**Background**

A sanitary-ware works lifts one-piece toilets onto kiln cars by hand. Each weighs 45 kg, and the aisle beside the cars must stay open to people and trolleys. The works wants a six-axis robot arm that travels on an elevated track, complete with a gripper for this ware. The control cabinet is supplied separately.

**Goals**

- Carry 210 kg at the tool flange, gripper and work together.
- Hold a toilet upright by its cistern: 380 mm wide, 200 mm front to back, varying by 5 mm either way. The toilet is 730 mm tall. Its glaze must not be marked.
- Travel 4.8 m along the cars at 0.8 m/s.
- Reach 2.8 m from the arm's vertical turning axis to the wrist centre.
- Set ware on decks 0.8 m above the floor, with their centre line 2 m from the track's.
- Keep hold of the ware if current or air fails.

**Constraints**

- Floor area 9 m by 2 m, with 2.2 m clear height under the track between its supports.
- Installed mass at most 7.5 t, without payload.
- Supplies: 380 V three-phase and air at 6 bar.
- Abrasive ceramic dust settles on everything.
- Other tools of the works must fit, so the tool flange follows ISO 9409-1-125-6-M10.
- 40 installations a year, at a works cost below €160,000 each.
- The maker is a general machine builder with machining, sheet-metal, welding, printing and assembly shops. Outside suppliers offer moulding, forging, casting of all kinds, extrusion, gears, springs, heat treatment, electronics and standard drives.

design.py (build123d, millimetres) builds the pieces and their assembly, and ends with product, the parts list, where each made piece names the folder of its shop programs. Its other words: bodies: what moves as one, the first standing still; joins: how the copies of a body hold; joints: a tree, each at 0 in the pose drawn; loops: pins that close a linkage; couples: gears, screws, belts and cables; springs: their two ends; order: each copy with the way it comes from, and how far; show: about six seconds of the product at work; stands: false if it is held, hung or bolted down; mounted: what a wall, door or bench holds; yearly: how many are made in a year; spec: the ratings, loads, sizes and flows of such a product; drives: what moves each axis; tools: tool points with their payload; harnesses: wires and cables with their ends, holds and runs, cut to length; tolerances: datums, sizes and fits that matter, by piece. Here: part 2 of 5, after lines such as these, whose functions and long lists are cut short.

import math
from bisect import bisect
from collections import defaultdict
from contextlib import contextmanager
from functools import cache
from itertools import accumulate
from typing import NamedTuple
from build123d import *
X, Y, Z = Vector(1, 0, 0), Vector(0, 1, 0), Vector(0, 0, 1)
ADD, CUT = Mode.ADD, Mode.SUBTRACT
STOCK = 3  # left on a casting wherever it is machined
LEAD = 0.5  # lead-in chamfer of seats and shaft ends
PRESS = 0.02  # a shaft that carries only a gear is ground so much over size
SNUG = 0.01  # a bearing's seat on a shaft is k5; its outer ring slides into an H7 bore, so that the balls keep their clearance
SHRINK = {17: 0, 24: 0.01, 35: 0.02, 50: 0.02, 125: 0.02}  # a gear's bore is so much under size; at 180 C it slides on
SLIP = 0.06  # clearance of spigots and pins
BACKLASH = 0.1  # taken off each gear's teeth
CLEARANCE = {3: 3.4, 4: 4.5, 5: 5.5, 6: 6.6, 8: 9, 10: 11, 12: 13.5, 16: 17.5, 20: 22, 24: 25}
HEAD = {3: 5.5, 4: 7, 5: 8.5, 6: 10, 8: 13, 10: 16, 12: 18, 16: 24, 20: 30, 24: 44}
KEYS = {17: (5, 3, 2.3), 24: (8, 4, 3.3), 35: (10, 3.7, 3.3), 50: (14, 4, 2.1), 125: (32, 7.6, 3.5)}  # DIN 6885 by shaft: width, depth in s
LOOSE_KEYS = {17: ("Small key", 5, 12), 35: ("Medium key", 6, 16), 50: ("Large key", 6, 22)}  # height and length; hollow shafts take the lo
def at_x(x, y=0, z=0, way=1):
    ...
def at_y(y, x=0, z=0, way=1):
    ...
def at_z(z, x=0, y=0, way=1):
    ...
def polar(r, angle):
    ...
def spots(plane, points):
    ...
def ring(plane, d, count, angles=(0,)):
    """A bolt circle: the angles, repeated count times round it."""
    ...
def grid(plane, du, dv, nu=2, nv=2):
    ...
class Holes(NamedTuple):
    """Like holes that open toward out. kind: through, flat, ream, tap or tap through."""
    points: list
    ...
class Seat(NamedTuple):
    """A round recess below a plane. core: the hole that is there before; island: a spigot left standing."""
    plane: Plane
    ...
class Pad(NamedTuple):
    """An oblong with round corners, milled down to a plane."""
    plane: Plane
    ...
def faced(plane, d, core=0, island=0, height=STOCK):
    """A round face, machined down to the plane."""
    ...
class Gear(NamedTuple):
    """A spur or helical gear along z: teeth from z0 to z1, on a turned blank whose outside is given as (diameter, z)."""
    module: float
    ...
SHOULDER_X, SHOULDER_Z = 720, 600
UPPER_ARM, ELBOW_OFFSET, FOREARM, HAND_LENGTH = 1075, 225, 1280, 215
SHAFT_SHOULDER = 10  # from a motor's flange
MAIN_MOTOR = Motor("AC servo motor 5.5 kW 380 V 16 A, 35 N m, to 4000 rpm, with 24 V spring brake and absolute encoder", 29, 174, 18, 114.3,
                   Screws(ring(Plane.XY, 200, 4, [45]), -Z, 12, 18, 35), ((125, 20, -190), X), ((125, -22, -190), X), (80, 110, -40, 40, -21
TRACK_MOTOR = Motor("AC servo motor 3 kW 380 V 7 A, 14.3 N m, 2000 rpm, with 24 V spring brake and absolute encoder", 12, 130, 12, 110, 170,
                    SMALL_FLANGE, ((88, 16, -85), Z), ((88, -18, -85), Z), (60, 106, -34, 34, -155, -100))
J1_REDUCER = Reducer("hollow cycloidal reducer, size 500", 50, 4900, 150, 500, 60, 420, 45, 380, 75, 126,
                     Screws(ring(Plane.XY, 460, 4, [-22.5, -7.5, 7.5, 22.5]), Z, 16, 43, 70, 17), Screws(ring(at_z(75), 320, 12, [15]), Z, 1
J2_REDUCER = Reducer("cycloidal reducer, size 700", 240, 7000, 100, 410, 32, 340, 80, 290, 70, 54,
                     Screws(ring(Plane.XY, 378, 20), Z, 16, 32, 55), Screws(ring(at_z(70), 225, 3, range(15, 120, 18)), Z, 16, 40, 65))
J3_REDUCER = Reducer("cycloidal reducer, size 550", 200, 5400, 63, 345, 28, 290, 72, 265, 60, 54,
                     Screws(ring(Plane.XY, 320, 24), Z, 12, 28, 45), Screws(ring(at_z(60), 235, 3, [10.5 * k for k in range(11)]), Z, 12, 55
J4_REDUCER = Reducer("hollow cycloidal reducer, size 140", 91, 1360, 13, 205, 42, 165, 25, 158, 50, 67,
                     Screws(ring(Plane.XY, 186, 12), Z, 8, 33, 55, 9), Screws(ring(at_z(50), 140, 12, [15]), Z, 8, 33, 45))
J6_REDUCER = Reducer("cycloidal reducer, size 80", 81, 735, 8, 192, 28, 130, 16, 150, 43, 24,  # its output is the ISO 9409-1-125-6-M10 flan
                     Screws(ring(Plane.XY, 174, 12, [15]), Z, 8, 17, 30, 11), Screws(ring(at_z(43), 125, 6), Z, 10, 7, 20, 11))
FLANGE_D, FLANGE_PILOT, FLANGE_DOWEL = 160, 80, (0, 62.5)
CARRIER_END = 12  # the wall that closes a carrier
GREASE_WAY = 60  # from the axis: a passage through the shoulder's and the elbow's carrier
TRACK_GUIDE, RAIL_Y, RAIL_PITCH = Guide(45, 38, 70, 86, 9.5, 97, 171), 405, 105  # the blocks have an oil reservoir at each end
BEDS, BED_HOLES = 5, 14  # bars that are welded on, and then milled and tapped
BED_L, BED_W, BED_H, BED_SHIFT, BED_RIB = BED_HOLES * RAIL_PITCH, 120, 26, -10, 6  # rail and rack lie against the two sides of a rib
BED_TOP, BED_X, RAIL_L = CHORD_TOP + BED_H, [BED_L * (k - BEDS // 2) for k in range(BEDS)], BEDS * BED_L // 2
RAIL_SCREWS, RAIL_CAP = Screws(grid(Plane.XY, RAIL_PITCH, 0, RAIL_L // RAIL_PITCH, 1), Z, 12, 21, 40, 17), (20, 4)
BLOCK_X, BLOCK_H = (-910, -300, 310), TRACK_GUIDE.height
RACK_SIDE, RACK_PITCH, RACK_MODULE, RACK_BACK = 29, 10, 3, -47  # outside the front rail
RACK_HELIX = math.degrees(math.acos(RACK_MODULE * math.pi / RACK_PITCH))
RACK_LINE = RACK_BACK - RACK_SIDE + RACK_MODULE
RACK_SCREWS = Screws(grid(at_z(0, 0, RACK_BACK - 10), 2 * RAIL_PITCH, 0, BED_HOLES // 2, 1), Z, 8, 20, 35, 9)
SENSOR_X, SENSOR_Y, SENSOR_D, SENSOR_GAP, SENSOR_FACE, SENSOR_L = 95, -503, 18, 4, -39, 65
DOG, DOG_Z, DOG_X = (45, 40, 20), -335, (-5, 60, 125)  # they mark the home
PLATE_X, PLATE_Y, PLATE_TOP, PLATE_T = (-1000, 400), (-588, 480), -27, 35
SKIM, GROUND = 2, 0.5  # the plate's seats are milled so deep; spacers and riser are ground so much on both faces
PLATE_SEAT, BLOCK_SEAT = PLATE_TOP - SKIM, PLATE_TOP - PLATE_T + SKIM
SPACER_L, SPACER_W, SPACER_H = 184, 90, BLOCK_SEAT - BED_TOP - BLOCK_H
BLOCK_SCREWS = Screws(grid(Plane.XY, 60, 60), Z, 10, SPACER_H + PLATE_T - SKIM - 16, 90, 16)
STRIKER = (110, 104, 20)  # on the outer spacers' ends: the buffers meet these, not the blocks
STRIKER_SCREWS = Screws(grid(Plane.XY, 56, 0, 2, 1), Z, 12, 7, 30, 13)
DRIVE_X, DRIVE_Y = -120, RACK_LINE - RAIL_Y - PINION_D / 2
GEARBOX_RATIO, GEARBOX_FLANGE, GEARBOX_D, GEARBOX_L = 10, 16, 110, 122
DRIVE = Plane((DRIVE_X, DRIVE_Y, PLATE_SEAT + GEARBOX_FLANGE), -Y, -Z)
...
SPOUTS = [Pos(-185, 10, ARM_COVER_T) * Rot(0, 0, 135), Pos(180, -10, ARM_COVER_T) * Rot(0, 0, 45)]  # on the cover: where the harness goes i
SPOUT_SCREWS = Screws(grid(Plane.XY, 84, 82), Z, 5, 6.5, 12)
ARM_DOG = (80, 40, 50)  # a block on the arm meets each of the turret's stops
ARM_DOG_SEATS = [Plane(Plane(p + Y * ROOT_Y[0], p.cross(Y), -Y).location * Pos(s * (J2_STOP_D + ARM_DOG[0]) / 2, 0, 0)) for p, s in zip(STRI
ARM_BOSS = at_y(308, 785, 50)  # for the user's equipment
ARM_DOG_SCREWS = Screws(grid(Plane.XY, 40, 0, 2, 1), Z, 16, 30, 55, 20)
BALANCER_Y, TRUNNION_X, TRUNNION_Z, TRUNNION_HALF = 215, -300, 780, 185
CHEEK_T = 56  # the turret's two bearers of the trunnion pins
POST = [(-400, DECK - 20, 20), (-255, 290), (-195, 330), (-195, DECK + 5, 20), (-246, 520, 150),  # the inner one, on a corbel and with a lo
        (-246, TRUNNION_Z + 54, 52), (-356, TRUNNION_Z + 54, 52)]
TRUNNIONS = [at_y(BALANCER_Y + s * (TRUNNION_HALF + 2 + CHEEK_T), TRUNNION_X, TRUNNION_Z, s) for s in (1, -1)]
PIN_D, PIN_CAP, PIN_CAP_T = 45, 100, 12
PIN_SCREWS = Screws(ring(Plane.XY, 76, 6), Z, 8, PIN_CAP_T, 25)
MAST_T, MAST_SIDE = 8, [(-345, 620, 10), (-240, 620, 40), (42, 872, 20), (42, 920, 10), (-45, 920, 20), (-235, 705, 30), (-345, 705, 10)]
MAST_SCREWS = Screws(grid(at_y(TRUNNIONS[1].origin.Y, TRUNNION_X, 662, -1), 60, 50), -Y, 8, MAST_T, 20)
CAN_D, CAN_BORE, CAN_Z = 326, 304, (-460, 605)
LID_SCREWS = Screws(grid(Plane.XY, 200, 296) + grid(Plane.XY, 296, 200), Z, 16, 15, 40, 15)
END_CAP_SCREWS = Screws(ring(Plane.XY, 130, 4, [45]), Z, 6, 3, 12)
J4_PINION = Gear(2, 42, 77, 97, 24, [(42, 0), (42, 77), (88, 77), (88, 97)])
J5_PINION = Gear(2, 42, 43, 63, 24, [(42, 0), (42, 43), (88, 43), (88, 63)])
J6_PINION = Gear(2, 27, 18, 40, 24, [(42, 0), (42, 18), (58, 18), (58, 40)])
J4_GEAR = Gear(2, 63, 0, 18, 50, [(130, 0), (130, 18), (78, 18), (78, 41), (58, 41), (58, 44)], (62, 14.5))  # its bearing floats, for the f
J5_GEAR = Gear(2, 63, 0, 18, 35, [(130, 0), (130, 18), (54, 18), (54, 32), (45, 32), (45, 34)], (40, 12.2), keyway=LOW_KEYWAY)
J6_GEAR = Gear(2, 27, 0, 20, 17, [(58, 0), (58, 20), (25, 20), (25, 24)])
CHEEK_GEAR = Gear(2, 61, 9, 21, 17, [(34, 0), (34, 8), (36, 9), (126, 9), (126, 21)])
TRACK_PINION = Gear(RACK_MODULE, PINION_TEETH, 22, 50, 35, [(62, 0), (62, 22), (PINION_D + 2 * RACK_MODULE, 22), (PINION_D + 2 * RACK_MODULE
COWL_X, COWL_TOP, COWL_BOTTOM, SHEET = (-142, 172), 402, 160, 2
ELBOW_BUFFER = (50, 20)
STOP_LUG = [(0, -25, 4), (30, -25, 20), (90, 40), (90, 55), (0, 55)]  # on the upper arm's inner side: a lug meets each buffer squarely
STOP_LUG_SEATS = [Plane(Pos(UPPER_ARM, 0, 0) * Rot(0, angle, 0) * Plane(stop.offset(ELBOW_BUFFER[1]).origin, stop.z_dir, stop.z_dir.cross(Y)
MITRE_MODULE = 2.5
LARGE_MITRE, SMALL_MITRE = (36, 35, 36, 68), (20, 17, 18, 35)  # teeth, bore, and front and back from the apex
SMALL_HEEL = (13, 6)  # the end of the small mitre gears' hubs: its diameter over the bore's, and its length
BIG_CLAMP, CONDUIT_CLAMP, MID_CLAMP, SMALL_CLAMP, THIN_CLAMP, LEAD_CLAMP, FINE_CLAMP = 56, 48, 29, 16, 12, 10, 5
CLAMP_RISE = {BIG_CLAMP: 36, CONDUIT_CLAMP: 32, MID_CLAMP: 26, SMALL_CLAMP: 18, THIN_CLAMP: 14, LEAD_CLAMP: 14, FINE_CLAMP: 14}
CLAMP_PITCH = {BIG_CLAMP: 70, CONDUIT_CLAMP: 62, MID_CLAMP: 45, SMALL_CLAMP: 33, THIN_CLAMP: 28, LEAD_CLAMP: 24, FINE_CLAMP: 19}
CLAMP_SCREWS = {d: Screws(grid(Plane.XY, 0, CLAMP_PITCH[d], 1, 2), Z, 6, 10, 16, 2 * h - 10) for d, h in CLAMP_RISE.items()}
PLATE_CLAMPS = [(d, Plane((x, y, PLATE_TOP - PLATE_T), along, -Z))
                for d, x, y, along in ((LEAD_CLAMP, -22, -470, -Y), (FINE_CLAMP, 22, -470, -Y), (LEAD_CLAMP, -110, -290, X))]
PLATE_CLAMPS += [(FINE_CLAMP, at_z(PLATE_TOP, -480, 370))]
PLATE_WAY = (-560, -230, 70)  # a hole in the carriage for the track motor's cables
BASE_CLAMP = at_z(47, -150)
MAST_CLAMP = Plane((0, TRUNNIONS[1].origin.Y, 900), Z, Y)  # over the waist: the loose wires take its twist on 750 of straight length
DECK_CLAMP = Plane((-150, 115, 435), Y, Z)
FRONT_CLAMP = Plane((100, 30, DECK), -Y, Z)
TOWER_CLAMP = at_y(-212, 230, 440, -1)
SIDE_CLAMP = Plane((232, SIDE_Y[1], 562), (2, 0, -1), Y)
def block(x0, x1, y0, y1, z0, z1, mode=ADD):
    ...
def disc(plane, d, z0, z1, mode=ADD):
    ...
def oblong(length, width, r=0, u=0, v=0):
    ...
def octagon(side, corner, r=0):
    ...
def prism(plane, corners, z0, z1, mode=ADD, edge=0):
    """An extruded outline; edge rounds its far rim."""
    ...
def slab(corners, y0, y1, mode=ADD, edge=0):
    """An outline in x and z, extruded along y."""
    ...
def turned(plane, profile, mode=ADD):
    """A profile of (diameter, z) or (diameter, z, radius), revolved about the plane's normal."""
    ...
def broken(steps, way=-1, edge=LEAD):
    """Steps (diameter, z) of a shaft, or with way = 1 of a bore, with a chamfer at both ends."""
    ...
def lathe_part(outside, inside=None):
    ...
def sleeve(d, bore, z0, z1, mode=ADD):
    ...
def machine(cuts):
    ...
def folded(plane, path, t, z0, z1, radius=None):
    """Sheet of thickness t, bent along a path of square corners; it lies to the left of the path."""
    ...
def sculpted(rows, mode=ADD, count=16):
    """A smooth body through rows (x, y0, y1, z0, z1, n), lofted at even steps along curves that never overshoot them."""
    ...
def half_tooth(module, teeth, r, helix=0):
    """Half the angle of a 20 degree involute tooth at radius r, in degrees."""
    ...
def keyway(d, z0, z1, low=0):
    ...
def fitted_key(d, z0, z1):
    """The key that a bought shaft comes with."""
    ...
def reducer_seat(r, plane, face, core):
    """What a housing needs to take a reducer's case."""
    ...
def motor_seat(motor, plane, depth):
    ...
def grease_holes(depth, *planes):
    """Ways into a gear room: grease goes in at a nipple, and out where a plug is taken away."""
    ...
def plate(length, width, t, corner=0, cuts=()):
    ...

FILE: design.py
def make_switch_dog():
    return plate(*DOG)


EARTH_BOSS_CUTS = EARTH_SCREW.at(at_z(EARTH_BOSS_SIZE[2])).tapped()


def make_earth_boss():
    return plate(*EARTH_BOSS_SIZE, 0, EARTH_BOSS_CUTS)


def rail_section(g, play=0):
    w, h = g.width / 2 + play, g.rail + play
    right = [(w, 0), (w, 0.45 * g.rail), (w - g.width / 8, 0.58 * g.rail), (w - g.width / 8, 0.68 * g.rail), (w, 0.8 * g.rail), (w, h - 2), (w - 2, h)]
    return right + [(-u, v) for u, v in right[::-1]]


def rail(g, length, screws):
    with BuildPart() as part:
        prism(Plane.YZ, rail_section(g), -length / 2, length / 2)
        machine(screws.clear())
    return part.part


def runner_block(g, cuts):
    with BuildPart() as part:
        prism(Plane.XY, oblong(g.body, g.block), g.gap, g.height)
        prism(Plane.XY, oblong(g.length, g.block - 3), g.gap, g.height - 3)  # end caps and seals
        prism(Plane.YZ, rail_section(g, 0.1), -g.length, g.length, CUT)
        machine(cuts)
    return part.part


def make_rail():
    return rail(TRACK_GUIDE, RAIL_L, RAIL_SCREWS)


BLOCK_NIPPLE = at_y(TRACK_GUIDE.block / 2 - 1.5, 60, BLOCK_H - 14)  # it faces the back, away from the aprons
GUIDE_BLOCK_CUTS = [*BLOCK_SCREWS.at(Pos(0, 0, BLOCK_H)).tapped(), *grease_holes(20, BLOCK_NIPPLE)]


def make_guide_block():
    return runner_block(TRACK_GUIDE, GUIDE_BLOCK_CUTS)


def make_rack():  # its lengths are butted; drawn as one
    slope, skew = math.tan(math.radians(20)) / math.cos(math.radians(RACK_HELIX)), RACK_SIDE * math.tan(math.radians(RACK_HELIX))
    tooth = [(RACK_PITCH / 2 + s * (RACK_PITCH / 4 - BACKLASH / 2 - h * RACK_MODULE * slope), RACK_LINE - h * RACK_MODULE) for s, h in ((-1, -1.25), (-1, 1), (1, 1), (1, -1.25))]
    length, root = BEDS * BED_L, tooth[0][1]
    corners = [(0, RACK_BACK), (0, root), *((x + u, v) for x in range(0, length, RACK_PITCH) for u, v in tooth), (length, root), (length, RACK_BACK)]
    with BuildPart() as part:
        add(Solid.extrude(Face(Wire.make_polygon([(u - (length + skew) / 2, v) for u, v in corners])), (skew, 0, RACK_SIDE)), clean=False)
        machine([cut for x in BED_X for cut in RACK_SCREWS.at(Pos(x, 0, 0)).clear()])
    return part.part


def make_buffer(d, height, m, stud):
    with BuildPart() as part:
        turned(Plane.XY, [(0, -stud), (m, -stud), (m, 0), (d, 0), (d, height, d / 8), (0, height)])
    return part.part


# ---------------------------------------------------------------- Carriage

BLOCK_SEATS = [Pos(x, s * RAIL_Y, BED_TOP + BLOCK_H) for s in (-1, 1) for x in BLOCK_X]
CARRIAGE_SCREWS = BLOCK_SCREWS._replace(points=[p + Z * SPACER_H for seat in BLOCK_SEATS for p in BLOCK_SCREWS.at(seat).points], grip=BLOCK_SCREWS.grip - SPACER_H)
TOOLING_HOLES = Holes(grid(at_z(PLATE_TOP, BLOCK_X[1], -50), 1320, 560), Z, 6.6, PLATE_T)
RISER_SIDE = BASE_SIDE + 20
CARRIAGE_PLATE_CUTS = [
    TOOLING_HOLES, Pad(at_z(PLATE_SEAT), RISER_SIDE + 10, RISER_SIDE + 10, SKIM), Pad(at_z(PLATE_SEAT, DRIVE_X, DRIVE_Y - 6), 220, 146, SKIM),
    *[Pad(at_z(BLOCK_SEAT, seat.position.X, seat.position.Y, -1), SPACER_L + 26, SPACER_W + 24, SKIM) for seat in BLOCK_SEATS],
    Seat(at_z(PLATE_SEAT, DRIVE_X, DRIVE_Y), GEARBOX_D, PLATE_T - SKIM + 0.5), Seat(at_z(PLATE_TOP, *PLATE_WAY[:2]), PLATE_WAY[2], PLATE_T + 0.5, lead=1),
    *CARRIAGE_SCREWS.clear(), *BASE_BOLTS.at(Pos(0, 0, PLATE_SEAT)).tapped(PLATE_T - SKIM), Holes([p + Z * PLATE_SEAT for p in BASE_PINS], Z, 20, PLATE_T - SKIM, "ream"),
    *[cut for screws in (GEARBOX_SCREWS.at(DRIVE), HORN_SCREWS, LONG_APRON_SCREWS, SHORT_APRON_SCREWS, APRON_END_SCREW, LIMIT_SCREWS) for cut in screws.tapped()],
    Holes([OILER.origin], -Z, 10, PLATE_T, "tap through"), *[cut for d, seat in PLATE_CLAMPS for cut in CLAMP_SCREWS[d].at(seat).tapped()]]


def make_carriage_plate():
    with BuildPart() as part:
        block(*PLATE_X, *PLATE_Y, PLATE_TOP - PLATE_T, PLATE_TOP)
        machine(CARRIAGE_PLATE_CUTS)
    return part.part


SPACER_END = at_x(SPACER_L / 2, 0, SPACER_H / 2)
BLOCK_SPACER_CUTS = [*BLOCK_SCREWS._replace(grip=SPACER_H, sink=0).clear(), *STRIKER_SCREWS.at(SPACER_END).tapped()]


def make_block_spacer():
    return plate(SPACER_L, SPACER_W, SPACER_H, 0, BLOCK_SPACER_CUTS)


def make_striker():
    return plate(*STRIKER, 0, STRIKER_SCREWS.clear())


RISER_CUTS = [Holes(BASE_BOLTS.points, Z, CLEARANCE[24], -PLATE_SEAT), Holes(BASE_PINS, Z, 20.5, -PLATE_SEAT)]


def make_riser():
    with BuildPart() as part:
        prism(Plane.XY, oblong(RISER_SIDE, RISER_SIDE), PLATE_SEAT, 0)
        machine(RISER_CUTS)
    return part.part


FELT_Z, OILER_STUD = OILER.origin.Z - BED_TOP - (RACK_SIDE + FELT_W) / 2, 16
FELT_PINION = Gear(RACK_MODULE, FELT_TEETH, FELT_Z, FELT_Z + FELT_W, AXLE_D, [], helix=-RACK_HELIX)


def make_felt_axle():
    end = FELT_PINION.z1 + 0.1
    with BuildPart() as part:
        lathe_part([(10, -OILER_STUD), (10, 0), (24, 0), (24, FELT_Z - 0.1), (AXLE_D - SLIP, FELT_Z - 0.1), (AXLE_D - SLIP, end), (24, end), (24, end + 2)])
        prism(Plane.XY, hexagon(27), 0, 12)
        disc(Plane.XY, 4, -OILER_STUD, end - 8, CUT)
        disc(at_x(0, 0, FELT_Z + FELT_W / 2), 3, -AXLE_D, AXLE_D, CUT)
    return part.part


def make_felt_pinion():
    with BuildPart() as part:
        sleeve(FELT_D + 1.5 * RACK_MODULE, AXLE_D, FELT_PINION.z0, FELT_PINION.z1)
        with PolarLocations(0, FELT_TEETH):
            add(tooth_gap(FELT_PINION), mode=CUT)
    return part.part


def make_lubricator():
    with BuildPart() as part:
        turned(Plane.XY, [(4, 20), (4, -OILER_STUD), (10, -OILER_STUD), (10, 0), (24, 0), (24, 10), (70, 28, 8), (70, 125, 10), (0, 125), (0, 20)])
    return part.part


def apron(x_open, x_end, x_return):
    """A skirt on the carriage's front edge, folded in below and at its outer end."""
    y, low, way = PLATE_Y[0], PLATE_TOP - APRON_H, 1 if x_end > x_open else -1
    folded(Plane.XY, [(x_end, y + APRON_RETURN), (x_end, y), (x_open, y)][::way], APRON_T, low + 8, PLATE_TOP)
    folded(Plane.YZ, [(y + APRON_RETURN, low), (y, low), (y, PLATE_TOP)], APRON_T, x_return, x_end - 6 * way)


def make_long_apron():
    with BuildPart() as part:
        apron(APRON_SPLIT - 2, PLATE_X[0] - 3, APRON_SPLIT - 2)
        machine(LONG_APRON_SCREWS.clear())
    return part.part


def make_short_apron():
    with BuildPart() as part:
        apron(APRON_SPLIT, PLATE_X[1] + APRON_SPACER[2], NOTCH_X)
        block(APRON_SPLIT, NOTCH_X, PLATE_Y[0] - APRON_T, PLATE_Y[0], PLATE_TOP - APRON_H, PLATE_TOP - NOTCH_H, CUT)
        machine([*SHORT_APRON_SCREWS.clear(), *BRACKET_SCREWS.clear(), *APRON_END_SCREW.clear(),
                 Holes(spots(APRON_FACE.offset(APRON_T), [(x, 25 - APRON_H) for x in (175, 365)]), -Y, 9, APRON_T)])
    return part.part


SENSOR_BRACKET_CUTS = BRACKET_SCREWS.tapped(BRACKET_T)


def make_sensor_bracket():
    y, under = PLATE_Y[0] + BRACKET_T, SENSOR_SEAT.origin.Z
    with BuildPart() as part:
        folded(Plane.YZ, [(SENSOR_Y + 17, under), (y, under), (y, -100)], BRACKET_T, SENSOR_X - 35, SENSOR_X + 35, 8)
        machine([*SENSOR_BRACKET_CUTS, Holes([SENSOR_SEAT.origin], Z, SENSOR_D + 0.4, BRACKET_T)])
    return part.part


LIMIT_BRACKET_CUTS = [Holes([LIMIT_SEAT.origin], Z, SENSOR_D + 0.5, BRACKET_T)]


def make_limit_bracket():
    (x, y, top), back = LIMIT_SEAT.origin, PLATE_Y[1] + BRACKET_T
    with BuildPart() as part:
        folded(Plane.YZ, [(y + 17, top), (back, top), (back, PLATE_TOP)], BRACKET_T, x - 35, x + 35, 8)
        machine([*LIMIT_SCREWS.clear(), *LIMIT_BRACKET_CUTS])
    return part.part


def make_track_sensor():  # its two nuts set the gap
    with BuildPart() as part:
        turned(at_z(SENSOR_FACE), [(0, 0), (SENSOR_D, 0), (SENSOR_D, SENSOR_L - 13), (12, SENSOR_L - 13), (12, SENSOR_L), (0, SENSOR_L)])
    return part.part


GEARBOX_CUTS = [*TRACK_MOTOR.screws.tapped(GEARBOX_FLANGE), *GEARBOX_SCREWS.clear()]
PINION_Z = DRIVE.origin.Z - BED_TOP - RACK_SIDE / 2 - (TRACK_PINION.z0 + TRACK_PINION.z1) / 2


def make_gearbox_case():
    with BuildPart() as part:
        prism(Plane.XY, oblong(124, 210, 10), 0, GEARBOX_FLANGE)
        turned(Plane.XY, [(0, 0), (GEARBOX_D - SLIP, 0), (GEARBOX_D - SLIP, 95), (80, GEARBOX_L), (0, GEARBOX_L)])
        turned(Plane.XY, [(0, 0), (TRACK_MOTOR.pilot, 0), (TRACK_MOTOR.pilot, 6), (90, 6), (90, 92), (45.1, 92), (45.1, GEARBOX_L), (0, GEARBOX_L)], CUT)
        machine(GEARBOX_CUTS)
    return part.part


def make_gearbox_sun():
    with BuildPart() as part:
        turned(Plane.XY, [(24, 10), (44, 10), (44, 56), (18, 56), (18, 80), (0, 80), (0, 51), (24, 51)])
        keyway(24, 10, 51)
    return part.part


def make_gearbox_carrier():
    end = PINION_Z + TRACK_PINION.z1
    with BuildPart() as part:
        turned(Plane.XY, [(19, 58), (89, 58), (89, 91.9), (45, 91.9), (45, PINION_Z), (35 + PRESS, PINION_Z), (35 + PRESS, end), (0, end), (0, 81), (19, 81)])
        fitted_key(35, PINION_Z + 4, end - 4)
    return part.part


CHAIN_TRAY_CUTS = [*CHAIN_SCREWS.at(CHAIN_ENDS[0]).tapped(TRAY_T), *INLET_SCREWS.at(INLET).tapped(TRAY_T)]


def make_chain_tray():
    near, far, top = CHAIN_Y - TRAY_W / 2, CHAIN_Y + TRAY_W / 2, TRAY_TOP + TRAY_H
    with BuildPart() as part:
        folded(Plane.YZ, [(far, top), (far, TRAY_TOP), (near, TRAY_TOP), (near, top)], TRAY_T, *TRAY_X, 8)
        machine(CHAIN_TRAY_CUTS)
    return part.part


CHAIN_HORN_CUTS = CHAIN_SCREWS.at(CHAIN_ENDS[1]).tapped(HORN_T)


def make_chain_horn():
    hat = [(-170, PLATE_TOP), (-98, PLATE_TOP), (-98, HORN_TOP - HORN_T), (98, HORN_TOP - HORN_T), (98, PLATE_TOP), (170, PLATE_TOP)]
    with BuildPart() as part:
        folded(Plane.YZ, [(CHAIN_Y + y, z) for y, z in hat], HORN_T, *HORN_X, 8)
        machine([*CHAIN_HORN_CUTS, *HORN_SCREWS.clear()])
    return part.part


def chain_run(end, way):
    middle, bend, inside = CHAIN_H / 2, CHAIN_BEND - end, CHAIN_W - 20
    quarter = [Pos(bend, 0, middle + way * CHAIN_R) * Rot(0, way * angle, 0) * Pos(0, 0, -way * CHAIN_R) for angle in (11, 37, 64, 90)]
    with BuildPart() as gap:  # between two links: open between the cross bars, notched in the side bands
        Box(CHAIN_LINK - 40, inside - 4, CHAIN_H + 20)
        with Locations((0, 0, middle), (0, 0, -middle)):
            Box(8, CHAIN_W + 2, 36)
    with BuildPart() as part:
        with BuildLine():
            straight = Line((0, 0, middle), (bend, 0, middle))
            TangentArc(straight @ 1, quarter[-1].position, tangent=-X)
        with BuildSketch(at_x(0, 0, middle)):
            Rectangle(CHAIN_W, CHAIN_H)
            with Locations(*[(y, 0) for y in LANES.values()]):
                Rectangle(LANES["power"] - SEPARATOR, CHAIN_H - 10, mode=CUT)
        sweep()
        with Locations(*quarter, *[Pos(x, 0, middle) for x in range(bend + 60, -70, CHAIN_LINK)]):
            add(gap.part, mode=CUT)
        block(-35, 35, -CHAIN_W / 2, CHAIN_W / 2, 0, CHAIN_H)
        for port, y in LANES.items():
            disc(at_x(0, y, middle), LANE_GRIPS[port], -35, 35, CUT)
        machine(CHAIN_SCREWS.clear())
    return part.part


def make_energy_chain_lower_run():
    return chain_run(CHAIN_FIXED, 1)


def make_energy_chain_upper_run():
    return chain_run(CHAIN_MOVING, -1)


INLET_H = 125
INLET_SOCKETS = {"power": (LANES["power"], 48), "wrist": (LANES["air"], 48), "signal": (LANES["signal"], 48)}  # across the box, and height
INLET_PORTS = {"air": (50, 105, 14), "drive": (18, 105, 25), "encoder": (-24, 105, 12), "home": (-45, 105, 12), "limit": (-66, 105, 12)}  # and diameter


def make_inlet_box():
    """Each socket toward the chain has its twin on top, for the cabinet's cable."""
    with BuildPart() as part:
        prism(Plane.XY, oblong(INLET_L, 160, 6, INLET_L / 2), 0, INLET_H, edge=4)
        block(INLET_L - 10, INLET_L + 30, -75, 75, 0, INLET_SCREWS.grip)
        for y, z in INLET_SOCKETS.values():
            for plane in (Plane((0, y, z), Z, -X), at_z(INLET_H, z, y)):
                prism(plane, oblong(*SOCKET_SHELL, 4), 0, 16)
        for y, z, d in INLET_PORTS.values():
            disc(at_x(0, y, z), d, -16, 0)
            disc(at_z(INLET_H, z, y), d, 0, 16)
        machine(INLET_SCREWS.clear())
    return part.part


# ---------------------------------------------------------------- Motors, reducers, gears and standard parts

CORD, CORD_GROOVE = 2.5, 2  # O-rings in the faces of motors and reducers


def motor_stations(m):
    """Along a motor: front bearing, stack from and to, brake, rear bearing."""
    return -m.flange - 4, -m.flange - 22, 62 - m.body, 48 - m.body, 6 - m.body


def make_motor_case(m):
    front, _, _, _, rear = motor_stations(m)
    room, race = m.side - 22, m.shaft[0] + 30
    with BuildPart() as part:
        prism(Plane.XY, oblong(m.side, m.side, 10), -m.flange, 0)
        prism(Plane.XY, octagon(m.side - 2, 0.3 * m.side, 4), -m.flange, -m.body, edge=3)
        disc(Plane.XY, m.pilot - SLIP, 0, 4)
        if m.box:
            block(*m.box)
        for (mouth, out), d in ((m.power, 26), (m.signal, 15)):  # M23 power and brake socket, M12 encoder socket
            disc(Plane(mouth, z_dir=out), d, -18, 0)
        neck = m.shaft[0] + 6.2
        turned(Plane.XY, [(0, 4), (neck, 4), (neck, front + 12), (race, front + 12), (race, front), (room, front), (room, rear + 12), (race, rear + 12),
                          (race, rear), (neck, rear), (neck, -m.body), (0, -m.body)], CUT)
        sleeve(m.pilot + 9, m.pilot + 2, -CORD_GROOVE, 0, CUT)
        machine(m.screws.clear())
    return part.part


def make_motor_stator(m):
    _, top, bottom, _, _ = motor_stations(m)
    with BuildPart() as part:
        sleeve(m.side - 22, m.side / 2 + 2, bottom, top)
        sleeve(m.side - 34, m.side / 2 + 8, bottom - 11, top + 14)  # end windings
    return part.part


def make_motor_rotor(m):
    _, top, bottom, brake, _ = motor_stations(m)
    d, length = m.shaft
    with BuildPart() as part:
        lathe_part(broken([(10, -m.body - 14), (10, -m.body), (d + 6, -m.body), (d + 6, SHAFT_SHOULDER), (d + PRESS, SHAFT_SHOULDER), (d + PRESS, length)]))
        disc(Plane.XY, m.side / 2, bottom, top)  # magnets
        disc(Plane.XY, m.side - 44, brake - 9, brake - 5)  # brake disc
        disc(Plane.XY, m.cap[0] - 22, -m.body - 12, -m.body - 10)  # code disc
        fitted_key(d, 22, length - 3)
    return part.part


def make_motor_brake(m):
    _, _, _, brake, rear = motor_stations(m)
    with BuildPart() as part:
        sleeve(m.side - 22, m.shaft[0] + 32, rear + 12, brake)
        disc(Plane.XY, m.side - 40, brake - 9.2, brake - 4.8, CUT)
    return part.part


def make_motor_encoder(m):
    d, length = m.cap
    with BuildPart() as part:
        turned(at_z(-m.body, way=-1), [(d - 16, 0), (d, 0), (d - 4, length, 8), (0, length), (0, 16), (d - 16, 16)])
    return part.part


def make_motor_bearing(m):
    with BuildPart() as part:
        sleeve(m.shaft[0] + 29.9, m.shaft[0] + 6.1, 0.05, 11.95)
    return part.part


def carrier_profile(r, play=0):
    tail, nose = min(r.nose, r.spigot - 30) + 2 * play, r.nose + 2 * play
    return [(0, -r.sunk), (tail, -r.sunk), (tail, -12 - play), (tail + 12, -12 - play), (tail + 12, -4 + play), (tail, -4 + play),
            *([(tail, 5 - play), (nose, 5 - play)] if nose > tail else []), (nose, r.out - 1), (nose - 2, r.out), (0, r.out)]


def make_reducer_case(r):
    with BuildPart() as part:
        lathe_part(broken([(r.spigot - SLIP, -r.sunk), (r.spigot - SLIP, 0), (r.d, 0), (r.d, r.flange)], edge=1))
        if r.out - r.flange > 20:  # the collar that holds the main lip seal
            disc(Plane.XY, r.nose + 28, r.flange, r.out - 10)
        turned(Plane.XY, carrier_profile(r, 0.1), CUT)
        sleeve(r.spigot + 9, r.spigot + 2, 0, CORD_GROOVE, CUT)
        machine(r.case.clear())
    return part.part


def output_seal(r):
    """What the O-ring in an open output face goes round; the two smallest reducers are closed there."""
    return 140 if r.nose > 200 else 110 if "hollow" in r.name else 0


def make_reducer_carrier(r):
    with BuildPart() as part:
        turned(Plane.XY, carrier_profile(r, -SLIP / 2))
        disc(Plane.XY, r.bore, -r.sunk, r.out - (0 if "hollow" in r.name else CARRIER_END), CUT)
        if "hollow" in r.name:  # the centre gear's bearing
            disc(Plane.XY, r.bore + 12, -16.1, -3.9, CUT)
        elif output_seal(r):
            disc(at_z(0, GREASE_WAY), 8, -r.sunk, r.out, CUT)
        if d := output_seal(r):
            sleeve(d + 9, d + 2, r.out - CORD_GROOVE, r.out, CUT)
        if r is J6_REDUCER:
            lathe_part(broken([(FLANGE_D, r.out - CARRIER_END), (FLANGE_D, r.out)], edge=1))
            disc(at_z(-r.sunk), SMALL_MITRE[1] + SMALL_HEEL[0] + 2, 0, 2, CUT)  # room for the mitre wheel's hub
            machine([Seat(at_z(r.out), FLANGE_PILOT, 8), Holes([Vector(*FLANGE_DOWEL, r.out)], Z, 10, 10, "flat")])
        machine(r.output.tapped())
    return part.part


def make_waist_input():
    top = WAIST.origin.Z - J1_GEAR_TOP
    with BuildPart() as part:
        sleeve(J1_GEAR.bore + 3 * PRESS, PIPE_D + 4, top, top + J1_GEAR.z1)
        sleeve(J1_GEAR.bore, PIPE_D + 4, top + J1_GEAR.z1, 0)
        sleeve(J1_GEAR.bore + 14, PIPE_D + 4, top + J1_GEAR.z1, -J1_REDUCER.sunk - 0.2)
        sleeve(J1_REDUCER.bore + 11.9, PIPE_D + 4, -16, -4)
        fitted_key(J1_GEAR.bore, top + 2, top + J1_GEAR.z1)
    return part.part


def make_main_input():
    """The input gear of the shoulder's and the elbow's reducer, from the motor's flange."""
    with BuildPart() as part:
        turned(Plane.XY, [(35, 10), (53, 10), (53, 82), (30, 90), (30, 138), (0, 138), (0, 72), (35, 72)])
        keyway(35, 10, 72)
    return part.part


def make_roll_input():
    with BuildPart() as part:
        turned(Plane.XY, [(50, -30), (66, -30), (66, 40), (42, 40), (42, 0), (50, 0)])
        sleeve(J4_REDUCER.bore + 11.9, 50, -16, -4)
        keyway(50, -30, 0)
    return part.part


def make_stub_input(r, mitre, seat):
    """An input shaft that carries a mitre gear, from that gear's apex; the reducer's case lies at z = seat."""
    _, bore, front, back = mitre
    with BuildPart() as part:
        lathe_part(broken([(bore + PRESS, front), (bore + PRESS, back), (r.bore - 0.5, back), (r.bore - 0.5, seat + r.out - CARRIER_END - 1)]))
        fitted_key(bore, front + 2, back - 2)
    return part.part


def gear_bore(g):
    bore, length = g.bore - SHRINK[g.bore], g.outside[-1][1]
    if not g.recess:
        return broken([(bore, 0), (bore, length)], 1)
    d, depth = g.recess
    return broken([(d, 0), (d, depth), (d - 4, depth), (d - 4, depth + 1), (bore, depth + 1), (bore, length)], 1)


def tooth_gap(g):
    pitch_r = g.module * g.teeth / 2 / math.cos(math.radians(g.helix))
    radii = [pitch_r + g.module * h for h in (-1.25, -0.9, -0.5, 0, 0.5, 1.1)]
    twist = math.degrees((g.z1 - g.z0) * math.tan(math.radians(g.helix)) / pitch_r)
    flanks = [[polar(r, 180 / g.teeth - twist / 2 + s * (180 / g.teeth - half_tooth(g.module, g.teeth, r, g.helix))) for r in radii] for s in (-1, 1)]
    near, far = ([Vector(*p, g.z0) for p in flank] for flank in flanks)
    face = Face(Wire([Edge.make_spline(near), Edge.make_line(near[-1], far[-1]), Edge.make_spline(far[::-1]), Edge.make_line(far[0], near[0])]))
    rise = Z * (g.z1 - g.z0)
    return Solid.extrude_linear_with_rotation(face, (0, 0, g.z0), rise, twist) if twist else Solid.extrude(face, rise)


def gear(g):
    with BuildPart() as part:
        lathe_part(broken(g.outside), gear_bore(g))
        with PolarLocations(0, g.teeth):
            add(tooth_gap(g), mode=CUT)
        keyway(g.bore, 0, g.outside[-1][1], g.keyway)
    return part.part


def make_track_pinion():
    return gear(TRACK_PINION)


def make_j1_gear():
    return gear(J1_GEAR)


def make_j1_pinion():
    return gear(J1_PINION)


def make_j4_gear():
    return gear(J4_GEAR)


def make_j4_pinion():
    return gear(J4_PINION)


def make_j5_gear():
    return gear(J5_GEAR)


def make_j5_pinion():
    return gear(J5_PINION)


def make_j6_gear():
    return gear(J6_GEAR)


def make_j6_pinion():
    return gear(J6_PINION)


def make_cheek_gear():
    return gear(CHEEK_GEAR)


def make_mitre_gear(teeth, bore, front, back, hub=14, heel=(6.5, 6), recess=(), low=0):
    """A straight mitre gear with its apex at the origin; the flanks are those of the spur gear on its back cone.

    hub: its diameter over the bore's; heel: the same, and a length; recess: diameter and floor of the room for a circlip.
    """
    m, r, lean, toe = MITRE_MODULE, MITRE_MODULE * teeth / 2, math.sqrt(0.5), 0.76

    def on_cone(h, scale=1):
        return 2 * scale * (r + h * lean), scale * (r - h * lean)

    def half_gap(h):
        return (r / lean + h) * math.radians(180 * lean / teeth - half_tooth(m, teeth / lean, r / lean + h)) + BACKLASH / 2

    heights = [m * h for h in (-1.25, -0.6, 0, 0.5, 1.15)]
    gap = [Vector(r + h * lean, s * half_gap(h), r - h * lean) for s in (1, -1) for h in heights[::s]]
    rim, root = on_cone(-2 * m), on_cone(-2 * m, toe)
    mouth = [(bore, recess[1]), recess, (recess[0], root[1])] if recess else [(bore, root[1])]
    with BuildPart() as part:
        turned(Plane.XY, [*mouth, root, on_cone(m, toe), on_cone(m), rim, (bore + hub, rim[1]), (bore + hub, back - heel[1]), (bore + heel[0], back - heel[1]),
                          (bore + heel[0], back), (bore, back)])
        with PolarLocations(0, teeth, 180 / teeth):
            add(Solid.make_loft([Wire.make_polygon([p * scale for p in gap]) for scale in (toe - 0.03, 1.03)], True), mode=CUT)
        keyway(bore, front, back, low)
    return part.part


BEARINGS = {"6004": (20, 42, 12), "6007": (35, 62, 14), "6010": (50, 80, 16), "6203": (17, 40, 12), "6812": (60, 78, 10), "6907": (35, 55, 10)}


def make_bearing_ring(number, which):
    """One of a ball bearing's three rings: 0 the inner, 1 the balls in their cage, 2 the outer."""
    bore, d, width = BEARINGS[number]
    step = (d - bore) / 3
    with BuildPart() as part:
        if which == 1:
            sleeve(d - step - 0.1, bore + step + 0.1, 0.5, width - 0.5)
        else:
            sleeve(bore + step * (which + 1), bore + step * which, 0, width)
        with Locations((0, 0, width / 2)):  # the balls' track
            Torus((d + bore) / 4, 0.45 * step - 0.02 * (which == 1), mode=ADD if which == 1 else CUT)
    return part.part


def make_ring(d, bore, width):
    """A bush, washer, tube, needle bearing or lip seal, or the room that a coil spring takes."""
    with BuildPart() as part:
        sleeve(d, bore, 0, width)
    return part.part


def make_lip_seal(shaft, d, width):
    return make_ring(d + 4 * PRESS, shaft + SNUG, width)


def make_cable_bush(hole, length):
    """A rubber liner for a hole's edge, 0.4 over size."""
    with BuildPart() as part:
        turned(Plane.XY, [(hole - 5, -length), (hole + 0.4, -length), (hole + 0.4, 0), (hole + 12, 0), (hole + 12, 5, 2), (hole - 5, 5, 4)])
    return part.part


def make_circlip(d, bore, t):
    with BuildPart() as part:
        sleeve(d, bore, 0, t)
        block(-3.5, 3.5, -d, 0, 0, t, CUT)
    return part.part


def make_cap(d, t):
    """A cap that is pressed into a bore."""
    with BuildPart() as part:
        disc(Plane.XY, d + 4 * PRESS, -t, 0)
    return part.part

def make_o_ring(bore):
    with BuildPart() as part:
        Torus((bore + CORD) / 2, CORD / 2)
    return part.part


def make_key(d):
    _, height, length = LOOSE_KEYS[d]
    with BuildPart() as part:
        with BuildSketch():
            SlotOverall(length, KEYS[d][0])
        extrude(amount=height)
    return part.part


def make_dowel(d, length):
    with BuildPart() as part:
        lathe_part(broken([(d, 0), (d, length)], edge=1))
    return part.part


def hexagon(flats):
    return [polar(flats / math.sqrt(3), 60 * k) for k in range(6)]


def make_screw(m, length):
    """ISO 4762 socket screw; M24 is an ISO 4017 hexagon bolt."""
    with BuildPart() as part:
        disc(Plane.XY, m, -length, 0)
        if m == 24:
            prism(Plane.XY, hexagon(36), 0, 15)
        else:
            disc(Plane.XY, HEAD[m], 0, m)
            prism(Plane.XY, hexagon(round(0.82 * m)), 0.45 * m, m, CUT)
    return part.part


def make_grease_nipple():  # DIN 71412 A, M6
    with BuildPart() as part:
        turned(Plane.XY, [(0, -5.5), (6, -5.5), (6, 0), (4.5, 7), (6.5, 9), (4, 11.5), (0, 11.5)])
        prism(Plane.XY, hexagon(7), 0, 3.5)
    return part.part


def make_grease_plug():  # ISO 4026, M6 x 6, set with thread sealant
    with BuildPart() as part:
        disc(Plane.XY, 6, -6, 0)
        prism(Plane.XY, hexagon(3), -3, 0, CUT)
    return part.part


def make_clamp(d):  # its two halves are drawn as one
    with BuildPart() as part:
        prism(Plane.YZ, oblong(CLAMP_PITCH[d] + 16, 2 * CLAMP_RISE[d], 4, v=CLAMP_RISE[d]), -15, 15)
        disc(at_x(0, 0, CLAMP_RISE[d]), d, -15, 15, CUT)
        machine(CLAMP_SCREWS[d].clear())
    return part.part


def make_feedthrough(d, wall, bore=0):
    """A panel socket, bulkhead union or gland: a collar outside the wall at z = 0, and a thread for its nut inside."""
    with BuildPart() as part:
        disc(Plane.XY, d, -wall - 10, 18)
        disc(Plane.XY, d + 8, 0, 5)
        if bore:
            disc(Plane.XY, bore, -wall - 10, 18, CUT)
    return part.part


def make_nut(d, flats, height):
    with BuildPart() as part:
        prism(Plane.XY, hexagon(flats), 0, height)
        disc(Plane.XY, d, 0, height, CUT)
    return part.part


# ---------------------------------------------------------------- Base

BASE_JACKS = Holes(grid(at_z(BASE_FLANGE), 570, 570), Z, 6.6, BASE_FLANGE + STOCK)  # tooling holes
BASE_CUTS = [
    BASE_JACKS, Pad(at_z(0, way=-1), BASE_SIDE + 30, BASE_SIDE + 30), Holes(BASE_PINS, -Z, 20, 24, "ream"),
    faced(at_z(PIPE_Z[0] + 8, way=-1), 130, PIPE_D - 2 * STOCK),
    faced(at_z(BASE_TOP + 5), NECK_D + 10, J1_REDUCER.nose - 2 * STOCK), Seat(at_z(BASE_TOP + 5), J1_REDUCER.nose, 5, PIPE_D - 2 * STOCK),
    Seat(at_z(BASE_TOP), PIPE_D, 36, PIPE_D - 2 * STOCK), *BASE_BOLTS.clear(), *J1_REDUCER.output.at(WAIST).clear(),
    Pad(PANEL, PANEL_SIZE[0] + 24, PANEL_SIZE[1] + 24), *PANEL_SCREWS.tapped(), *BATTERY_SCREWS.at(BATTERY).tapped(BASE_WALL), Holes([BATTERY.origin], Y, 12, BASE_WALL),
    *EARTH_SCREW.at(BASE_EARTH).tapped()]


@cache
def base_casting():
    with BuildPart() as part:
        prism(Plane.XY, oblong(BASE_SIDE, BASE_SIDE, 50), -STOCK, BASE_FLANGE, edge=4)
        prism(Plane.XY, octagon(BASE_SIDE - 10, PLINTH_CORNER, 16), 0, PLINTH_H, edge=8)
        turned(Plane.XY, [(0, PLINTH_H - 5), (NECK_D + 50, PLINTH_H - 5), (NECK_D, PLINTH_H + 15, 20), (NECK_D, BASE_TOP + 5 + STOCK), (0, BASE_TOP + 5 + STOCK)])
        prism(PANEL, oblong(PANEL_SIZE[0] + 4, PANEL_SIZE[1] + 4, 8), -12, STOCK)
        prism(Plane.XY, octagon(BASE_SIDE - 10 - 2 * BASE_WALL, PLINTH_CORNER - 9, 16), -STOCK, PLINTH_H - BASE_ROOF, CUT, 8)
        turned(Plane.XY, [(0, 0), (NECK_D - 40, 0), (NECK_D - 40, PIPE_Z[0] + 5, 10), (0, PIPE_Z[0] + 5)], CUT)
        for pin in BASE_PINS:
            disc(Plane(pin), 44, -STOCK, BASE_FLANGE - 4)
        disc(Plane.XY, J1_REDUCER.nose - 2 * STOCK, BASE_TOP + STOCK, BASE_TOP + 10, CUT)
        disc(Plane.XY, PIPE_D - 2 * STOCK, 0, BASE_TOP + 10, CUT)
        for s in (1, -1):
            slab(WINDOW_RIB, s * PANEL_WINDOW[0] / 2, s * (PANEL_WINDOW[0] / 2 + WINDOW_RIB_T))
            fillet(part.edges(Select.NEW), 5)
        prism(PANEL, oblong(*PANEL_WINDOW, 5), -30, STOCK, CUT)
        disc(at_x(BASE_SIDE / 2, 0, 70), 46, -30, 0, CUT)  # vent and core hole
    return part.part


def make_base():
    with BuildPart() as part:
        add(base_casting())
        machine(BASE_CUTS)
    return part.part


CONNECTOR_PANEL_CUTS = [*[cut for seat in PANEL_SOCKETS.values() for cut in SOCKET_SCREWS.at(seat).tapped(PANEL_T)],
                        Holes([p - X * (STANDOFF - PANEL_T) for p in JUNCTION_SCREWS.at(JUNCTION_BOARD).points], X, 4.2, PANEL_T)]


def make_connector_panel():
    with BuildPart() as part:
        prism(PANEL, oblong(*PANEL_SIZE, 6), 0, PANEL_T)
        for seat in PANEL_SOCKETS.values():
            prism(seat, oblong(*SOCKET_HOLE, 3), -PANEL_T, 0, CUT)
        disc(PANEL_UNION, UNION_D + 0.4, -PANEL_T, 0, CUT)
        machine([*PANEL_SCREWS.clear(), *CONNECTOR_PANEL_CUTS])
    return part.part


def make_panel_socket():
    with BuildPart() as part:
        prism(Plane.XY, oblong(*SOCKET_FLANGE, 4), 0, SOCKET_SCREWS.grip)
        prism(Plane.XY, oblong(*SOCKET_SHELL, 4), 0, SOCKET_H)
        prism(Plane.XY, oblong(SOCKET_HOLE[0] - 1, SOCKET_HOLE[1] - 1, 3), -SOCKET_TAIL, 0)
        machine(SOCKET_SCREWS.clear())
    return part.part


PANEL_TONGUE_CUTS = CLAMP_SCREWS[MID_CLAMP].at(BASE_CLAMP).tapped(TONGUE_T)


def make_panel_tongue():
    x, _, top = BASE_CLAMP.origin
    with BuildPart() as part:
        block(PANEL.origin.X, x + 18, -TONGUE_W / 2, TONGUE_W / 2, top - TONGUE_T, top)
        machine(PANEL_TONGUE_CUTS)
    return part.part


def make_standoff():  # self-clinching, M3
    with BuildPart() as part:
        sleeve(4.2, 3, 0, STANDOFF)
    return part.part


def make_junction_board():
    return plate(*JUNCTION_BOARD_SIZE, BOARD_T, 0, [Holes(JUNCTION_SCREWS.seats(), Z, 3.2, BOARD_T)])


def make_battery_case():
    with BuildPart() as part:
        prism(Plane.XY, oblong(184, 40, 8), 0, BATTERY_SCREWS.grip)
        prism(Plane.XY, oblong(148, 76, 6), 0, 42, edge=4)
        machine(BATTERY_SCREWS.clear())
    return part.part


PIPE_SEAT = PIPE_D + 0.09
CABLE_PIPE = (broken([(PIPE_D + 12, PIPE_Z[0]), (PIPE_D + 12, PIPE_Z[0] + 8), (PIPE_SEAT, PIPE_Z[0] + 8), (PIPE_SEAT, BASE_TOP - LEAD), (PIPE_D - SLIP, BASE_TOP), (PIPE_D - SLIP, PIPE_Z[1])], edge=1),
              broken([(PIPE_BORE, PIPE_Z[0]), (PIPE_BORE, PIPE_Z[1])], 1, 2))


def make_cable_pipe():
    with BuildPart() as part:
        lathe_part(*CABLE_PIPE)
    return part.part


# ---------------------------------------------------------------- Turret

J1_NIPPLE, J1_PLUG, J2_PLUG = at_z(DECK, 110, -40), at_z(DECK, 70, -100), at_y(-67, SHOULDER_X + 150, SHOULDER_Z, -1)
TURRET_CUTS = [
    Seat(WAIST.offset(13), J1_REDUCER.d + 12, 13, J1_REDUCER.spigot - 2 * STOCK), Seat(WAIST, J1_REDUCER.spigot, J1_REDUCER.sunk + 2, J1_REDUCER.spigot - 2 * STOCK),
    Seat(at_z(DECK), PIPE_D + 20, 12, PIPE_D + 6), *J1_REDUCER.case.at(WAIST).tapped(28), *grease_holes(39, J1_NIPPLE, J1_PLUG),
    Pad(Plane(J1_MOTOR.origin, J1_MOTOR.x_dir, Z), 196, 196), *motor_seat(MAIN_MOTOR, J1_MOTOR, 12),
    *CLAMP_SCREWS[MID_CLAMP].at(DECK_CLAMP).tapped(), *CLAMP_SCREWS[SMALL_CLAMP].at(FRONT_CLAMP).tapped(),
    *reducer_seat(J2_REDUCER, SHOULDER, DRUM_D + 10, J2_REDUCER.spigot - 2 * STOCK), *J2_STOP_SCREW.tapped(), *grease_holes(14, J2_PLUG),
    Pad(Plane(J2_MOTOR.origin, X, -Y), HOOD_W + 10, HOOD_W + 10), *motor_seat(MAIN_MOTOR, J2_MOTOR, 12),
    *[cut for screws in HOOD_SCREWS for cut in screws.tapped()], *SIDE_SCREWS.tapped(), *MAST_SCREWS.tapped(),
    *CLAMP_SCREWS[BIG_CLAMP].at(SIDE_CLAMP).tapped(), *CLAMP_SCREWS[THIN_CLAMP].at(TOWER_CLAMP).tapped(),
    *[cut for seat in TRUNNIONS for cut in (faced(seat, PIN_CAP + 12), Seat(seat, PIN_D, CHEEK_T + 1, PIN_D - 2 * STOCK), *PIN_SCREWS.at(seat).tapped())]]


@cache
def turret_casting():
    inner = TRUNNIONS[1].origin.Y
    with BuildPart() as core:
        sculpted(TOWER_ROOM)
        disc(SHOULDER, DRUM_D - 20, -150, 0, CUT)
    with BuildPart() as part:
        turned(Plane.XY, TURRET_HUB)
        prism(Plane.XY, TURRET_LIP, DECK - 1, DECK - 26, edge=10)
        prism(Plane.YZ, OUTRIGGER, *OUTRIGGER_X)
        disc(Plane.XY, 300, DECK, DECK + 5, CUT)
        slab(SIDE_WALL, SIDE_Y[2], SIDE_Y[0] + 1, edge=5)
        slab(SIDE_CHANNEL, SIDE_Y[1], SIDE_Y[2], CUT)
        prism(SIDE_CLAMP, oblong(70, 96, 10, -14), -15, 0)
        prism(SIDE_CLAMP, oblong(50, 90), 0, 50, CUT)
        slab(POST, inner, inner + CHEEK_T, edge=5)
        prism(TRUNNIONS[0], oblong(130, 230, 60, v=-50), -CHEEK_T - 10, -CHEEK_T, CUT)  # the balancer is lowered in here
        for seat in TRUNNIONS:
            disc(seat, PIN_CAP + 2, -5, STOCK)
            disc(seat, PIN_D - 2 * STOCK, -CHEEK_T - 1, STOCK, CUT)
        prism(J1_MOTOR, oblong(182, 182, 14), -STOCK, 10)
        prism(DECK_CLAMP, oblong(36, 76, 10), -60, 0)
        back = J2_PLUG.origin.Y - SHOULDER.origin.Y
        turned(SHOULDER, [(0, STOCK), (DRUM_D, STOCK), (DRUM_D, -50, 15), (DRUM_D - 50, back, 15), (0, back)])
        sculpted(TOWER)
        prism(J2_MOTOR, oblong(HOOD_W + 30, DRUM_D + 20), -40, HOOD_PAD - 4, CUT)
        prism(J2_MOTOR, oblong(HOOD_W - 10, HOOD_W, 12), -STOCK, HOOD_PAD)
        prism(TOWER_CLAMP, oblong(40, 60, 8), -30, 0)
        # Rooms for the reducers and gears, the tower's core, and the ways for cables
        add(core.part, mode=CUT)
        for stop in J2_STOPS.values():
            disc(stop, J2_STOP_D + 10, -55, 0)
        disc(at_z(0, 400, -80), 70, 320, 400, CUT)
        disc(at_y(-220, 430, 520), 110, 0, 110, CUT)
        turned(SHOULDER, [(0, 5), (J2_REDUCER.spigot - 2 * STOCK, 5), (J2_REDUCER.spigot - 2 * STOCK, -J2_REDUCER.sunk - 3), (0, -J2_REDUCER.sunk - 3)], CUT)
        disc(J2_MOTOR, MAIN_MOTOR.pilot - 2 * STOCK, -5, 60, CUT)
        turned(WAIST, [(0, 14), (J1_REDUCER.d + 6, 14), (J1_REDUCER.d + 6, STOCK), (J1_REDUCER.spigot - 2 * STOCK, STOCK), (J1_REDUCER.spigot - 2 * STOCK, -83, 20),
                       (PIPE_D + 6, -83), (PIPE_D + 6, -130), (0, -130)], CUT)
        disc(J1_MOTOR, MAIN_MOTOR.pilot - 2 * STOCK, -5, 80, CUT)
        with Locations(*[Rot(0, 0, 15 * k - 112.5) * Pos(280, 0, 316) for k in range(22)]):  # pockets between the ribs, none under the motor
            Box(120, 36, 50, mode=CUT)
        prism(Plane.XY, oblong(220, 100, 12, -195, 342), 340, 560, CUT)
        slab(oblong(150, 90, 25, -140, 480), 360, SIDE_Y[1] + 1, CUT)
    return part.part


def make_turret():
    with BuildPart() as part:
        add(turret_casting())
        machine(TURRET_CUTS)
    return part.part


CABLE_MAST_CUTS = CLAMP_SCREWS[MID_CLAMP].at(MAST_CLAMP).tapped(MAST_T)


def make_cable_mast():
    with BuildPart() as part:
        slab(MAST_SIDE, MAST_CLAMP.origin.Y - MAST_T, MAST_CLAMP.origin.Y)
        machine([*MAST_SCREWS.clear(), *CABLE_MAST_CUTS])
    return part.part


def make_side_cover():
    with BuildPart() as part:
        slab(SIDE_WALL, SIDE_Y[2], SIDE_Y[2] + SHEET)
        prism(SIDE_CLAMP, oblong(90, 170, 6, 23, -34), 0, 60, CUT)
        disc(TRUNNIONS[0], PIN_CAP + 6, 0, SHEET, CUT)
        for x, z in TIE_SLOTS:
            slab(oblong(24, 6, 2, x, z), SIDE_Y[2], SIDE_Y[2] + SHEET, CUT)
        machine(SIDE_SCREWS.clear())
    return part.part


# The hood and the cowl are each two bent halves, welded together
HOOD_BACK, HOOD_FRONT = SHOULDER_X + 10 - HOOD_W / 2, SHOULDER_X + HOOD_W / 2
HOOD_FLOOR, HOOD_ROOF = SHOULDER_Z - HOOD_W / 2, SHOULDER_Z + HOOD_W / 2
HOOD_MOUTH, HOOD_END = J2_MOTOR.origin.Y + 17, J2_MOTOR.origin.Y - HOOD_L


def make_shoulder_hood():
    with BuildPart() as part:
        folded(Plane.XZ, [(HOOD_BACK, HOOD_ROOF), (HOOD_FRONT, HOOD_ROOF), (HOOD_FRONT, HOOD_FLOOR)], SHEET, -HOOD_MOUTH, -HOOD_END)
        disc(at_x(HOOD_FRONT, HOOD_END, HOOD_FLOOR), 3 * SHEET, 0, SHEET, CUT)  # clears the other half's bend
        machine(HOOD_SCREWS[0].clear())
    return part.part


def make_hood_end():
    with BuildPart() as part:
        folded(Plane.YZ, [(HOOD_MOUTH, HOOD_FLOOR), (HOOD_END, HOOD_FLOOR), (HOOD_END, HOOD_ROOF + SHEET)], SHEET, HOOD_BACK, HOOD_FRONT + SHEET)
        machine(HOOD_SCREWS[1].clear())
    return part.part


# ---------------------------------------------------------------- Upper arm

ROOT_SEAT = at_y(SHOULDER.origin.Y)
HEAD_SEAT = at_y(ELBOW_SEAT.origin.Y, UPPER_ARM)
ROOT_FLOOR, HEAD_FLOOR = (seat.offset(r.out + r.output.grip) for seat, r in ((ROOT_SEAT, J2_REDUCER), (HEAD_SEAT, J3_REDUCER)))
J2_NIPPLE, J3_NIPPLE = (floor.offset(10).shift_origin(floor.origin + Vector(GREASE_WAY, 10, 0)) for floor in (ROOT_FLOOR, HEAD_FLOOR))
LUG_SEAT = at_y(LUG_Y[3], *LUG_PIN)
ARM_DRAINS = Holes(grid(ARM_COVER.offset(-196), 380, 60), -Y, 6.6, 90)  # they take the fixture's screws too
UPPER_ARM_CUTS = [
    ARM_DRAINS, faced(at_y(ROOT_Y[0], way=-1), ROOT_D + 6, J2_REDUCER.nose - 30), Seat(at_y(ROOT_Y[0], way=-1), J2_REDUCER.nose, 5),
    faced(at_y(HEAD_Y[0], UPPER_ARM, way=-1), HEAD_D + 6, J3_REDUCER.nose - 30), Seat(at_y(HEAD_Y[0], UPPER_ARM, way=-1), J3_REDUCER.nose, 5),
    faced(ROOT_FLOOR, ROOT_DISH - 13, island=194), faced(HEAD_FLOOR, HEAD_DISH - 2, island=208),
    *J2_REDUCER.output.at(ROOT_SEAT).clear(), *J3_REDUCER.output.at(HEAD_SEAT).clear(), *grease_holes(50, J2_NIPPLE), *grease_holes(65, J3_NIPPLE),
    faced(LUG_SEAT, PIN_CAP + 12), *[Seat(mouth, PIN_D, LUG_Y[1] - LUG_Y[0] + 0.5, PIN_D - 2 * STOCK) for mouth in (LUG_SEAT, at_y(LUG_Y[0], *LUG_PIN, -1))],
    *PIN_SCREWS.at(LUG_SEAT).tapped(), Pad(at_y(ROOT_Y[0], 210, -50, -1), 220, 430), *[cut for seat in ARM_DOG_SEATS for cut in ARM_DOG_SCREWS.at(seat).tapped()],
    Holes([ARM_BOSS.origin], Y, 10, 16, "tap"),
    Pad(ARM_COVER, ARM_COVER_SIZE[0] + 10, ARM_COVER_SIZE[1] + 10, 6), *ARM_COVER_SCREWS.at(ARM_COVER).tapped()]


@cache
def upper_arm_casting():
    x, z = LUG_PIN
    lug = [(x - LUG_R, 90), (x - LUG_R, z + LUG_R + 22, LUG_R - 2), (120, 165, 200), (290, 50), (200, -20), (120, 0)]
    with BuildPart() as part:
        sculpted(ARM)
        for seat, d, (y0, y1) in ((at_y(0), ROOT_D, ROOT_Y), (at_y(0, UPPER_ARM), HEAD_D, HEAD_Y)):
            turned(seat, [(0, y0 - STOCK), (d, y0 - STOCK), (d - 4, y1, 10), (0, y1)])
        slab(lug, LUG_Y[0], LUG_Y[3], edge=8)
        slab([(-250, -250), (60, -250), (150, -60, 60), (150, 100, 30), (300, 260), (-250, 300)], LUG_Y[1], LUG_Y[2], CUT)  # the rod swings between the lugs
        slab([(-250, -250), (60, -250), (150, -60), (100, 40), (-250, 60)], LUG_Y[2] - 1, LUG_Y[3] + 5, CUT)
        disc(LUG_SEAT, PIN_CAP + 2, -20, STOCK)
        for seat in ARM_DOG_SEATS:
            prism(seat, oblong(ARM_DOG[0] + 6, 116, 10, v=34), STOCK, -42, edge=5)
        for seat in STOP_LUG_SEATS:
            prism(seat, STOP_LUG, -ELBOW_BUFFER[0] / 2, ELBOW_BUFFER[0] / 2)
        turned(ARM_BOSS, [(0, -20), (36, -20), (32, 0, 3), (0, 0)])
        disc(LUG_SEAT, PIN_D - 2 * STOCK, LUG_Y[0] - LUG_Y[3], STOCK, CUT)
        disc(at_y(LUG_Y[0], *LUG_PIN, -1), PIN_D + 21, 0, 50, CUT)
        for floor, d, boss in ((ROOT_FLOOR, ROOT_DISH, 170), (HEAD_FLOOR, HEAD_DISH, 185)):
            turned(floor, [(0, 10), (boss, 10, 4), (boss + 12, STOCK), (d + 4, STOCK, 2), (d + 25, 48), (d + 25, 170), (0, 170)], CUT)
        for seat, r in ((ROOT_SEAT, J2_REDUCER), (HEAD_SEAT, J3_REDUCER)):
            disc(seat, r.nose - 2 * STOCK, r.out - 12, r.out - STOCK, CUT)
        sculpted(ARM_ROOM, CUT)
        turned(at_x(155, 185, -136), [(0, 0), (54, 0, 15), (54, 60), (0, 60)], CUT)
        turned(at_y(ROOT_Y[0] - STOCK), [(310, 0), (358, 0), (354, 62, 8), (316, 62, 8)], CUT)  # thins the hub's rim
        prism(ARM_COVER, oblong(*ARM_COVER_SIZE, 14), -26, STOCK)
        prism(ARM_COVER, oblong(ARM_COVER_SIZE[0] - 56, ARM_COVER_SIZE[1] - 50, 20), -40, 10, CUT)
    return part.part


def make_upper_arm():
    with BuildPart() as part:
        add(upper_arm_casting())
        machine(UPPER_ARM_CUTS)
    return part.part


def make_arm_dog():
    return plate(*ARM_DOG, 0, ARM_DOG_SCREWS.clear())


ARM_COVER_CUTS = [cut for spout in SPOUTS for cut in SPOUT_SCREWS.at(spout).tapped(ARM_COVER_T)]


def make_arm_cover():
    with BuildPart() as part:
        prism(Plane.XY, oblong(*ARM_COVER_SIZE, 14), 0, ARM_COVER_T)
        for spout in SPOUTS:
            prism(Plane(spout), oblong(88, 56, 24, -4), -ARM_COVER_T, 0, CUT)
        machine([*ARM_COVER_SCREWS.clear(), *ARM_COVER_CUTS])
    return part.part


SPOUT_AXIS = Plane((0, 0, 0), Y, (1, 0, 1))


def make_spout():  # its two halves close round the harness; drawn as one
    with BuildPart() as part:
        disc(SPOUT_AXIS, BIG_CLAMP + 10, -36, 58)
        block(-80, 80, -50, 50, -60, 0, CUT)
        prism(Plane.XY, oblong(106, 98, 10), 0, SPOUT_SCREWS.grip)
        disc(SPOUT_AXIS, BIG_CLAMP, -45, 58, CUT)
        machine(SPOUT_SCREWS.clear())
    return part.part


# ---------------------------------------------------------------- Balancer

BUSH_D, TRUNNION_BUSH, CAN_FLOOR = 50, 20, 18
CAN_PIVOTS = [at_x(s * TRUNNION_HALF, way=s) for s in (1, -1)]
CAN_VENTS = Holes(ring(at_z(CAN_Z[0]), 130, 4), -Z, 6.6, CAN_FLOOR)
BALANCER_CAN_CUTS = [
    CAN_VENTS, faced(at_z(CAN_Z[1]), 430, CAN_BORE), Seat(at_z(CAN_Z[1]), CAN_BORE + 4, 6, CAN_BORE), *LID_SCREWS.at(at_z(CAN_Z[1])).tapped(),
    *END_CAP_SCREWS.at(at_z(CAN_Z[0], way=-1)).tapped(),
    *[cut for seat in CAN_PIVOTS for cut in (faced(seat, 110), Seat(seat, BUSH_D, TRUNNION_BUSH + 2))]]
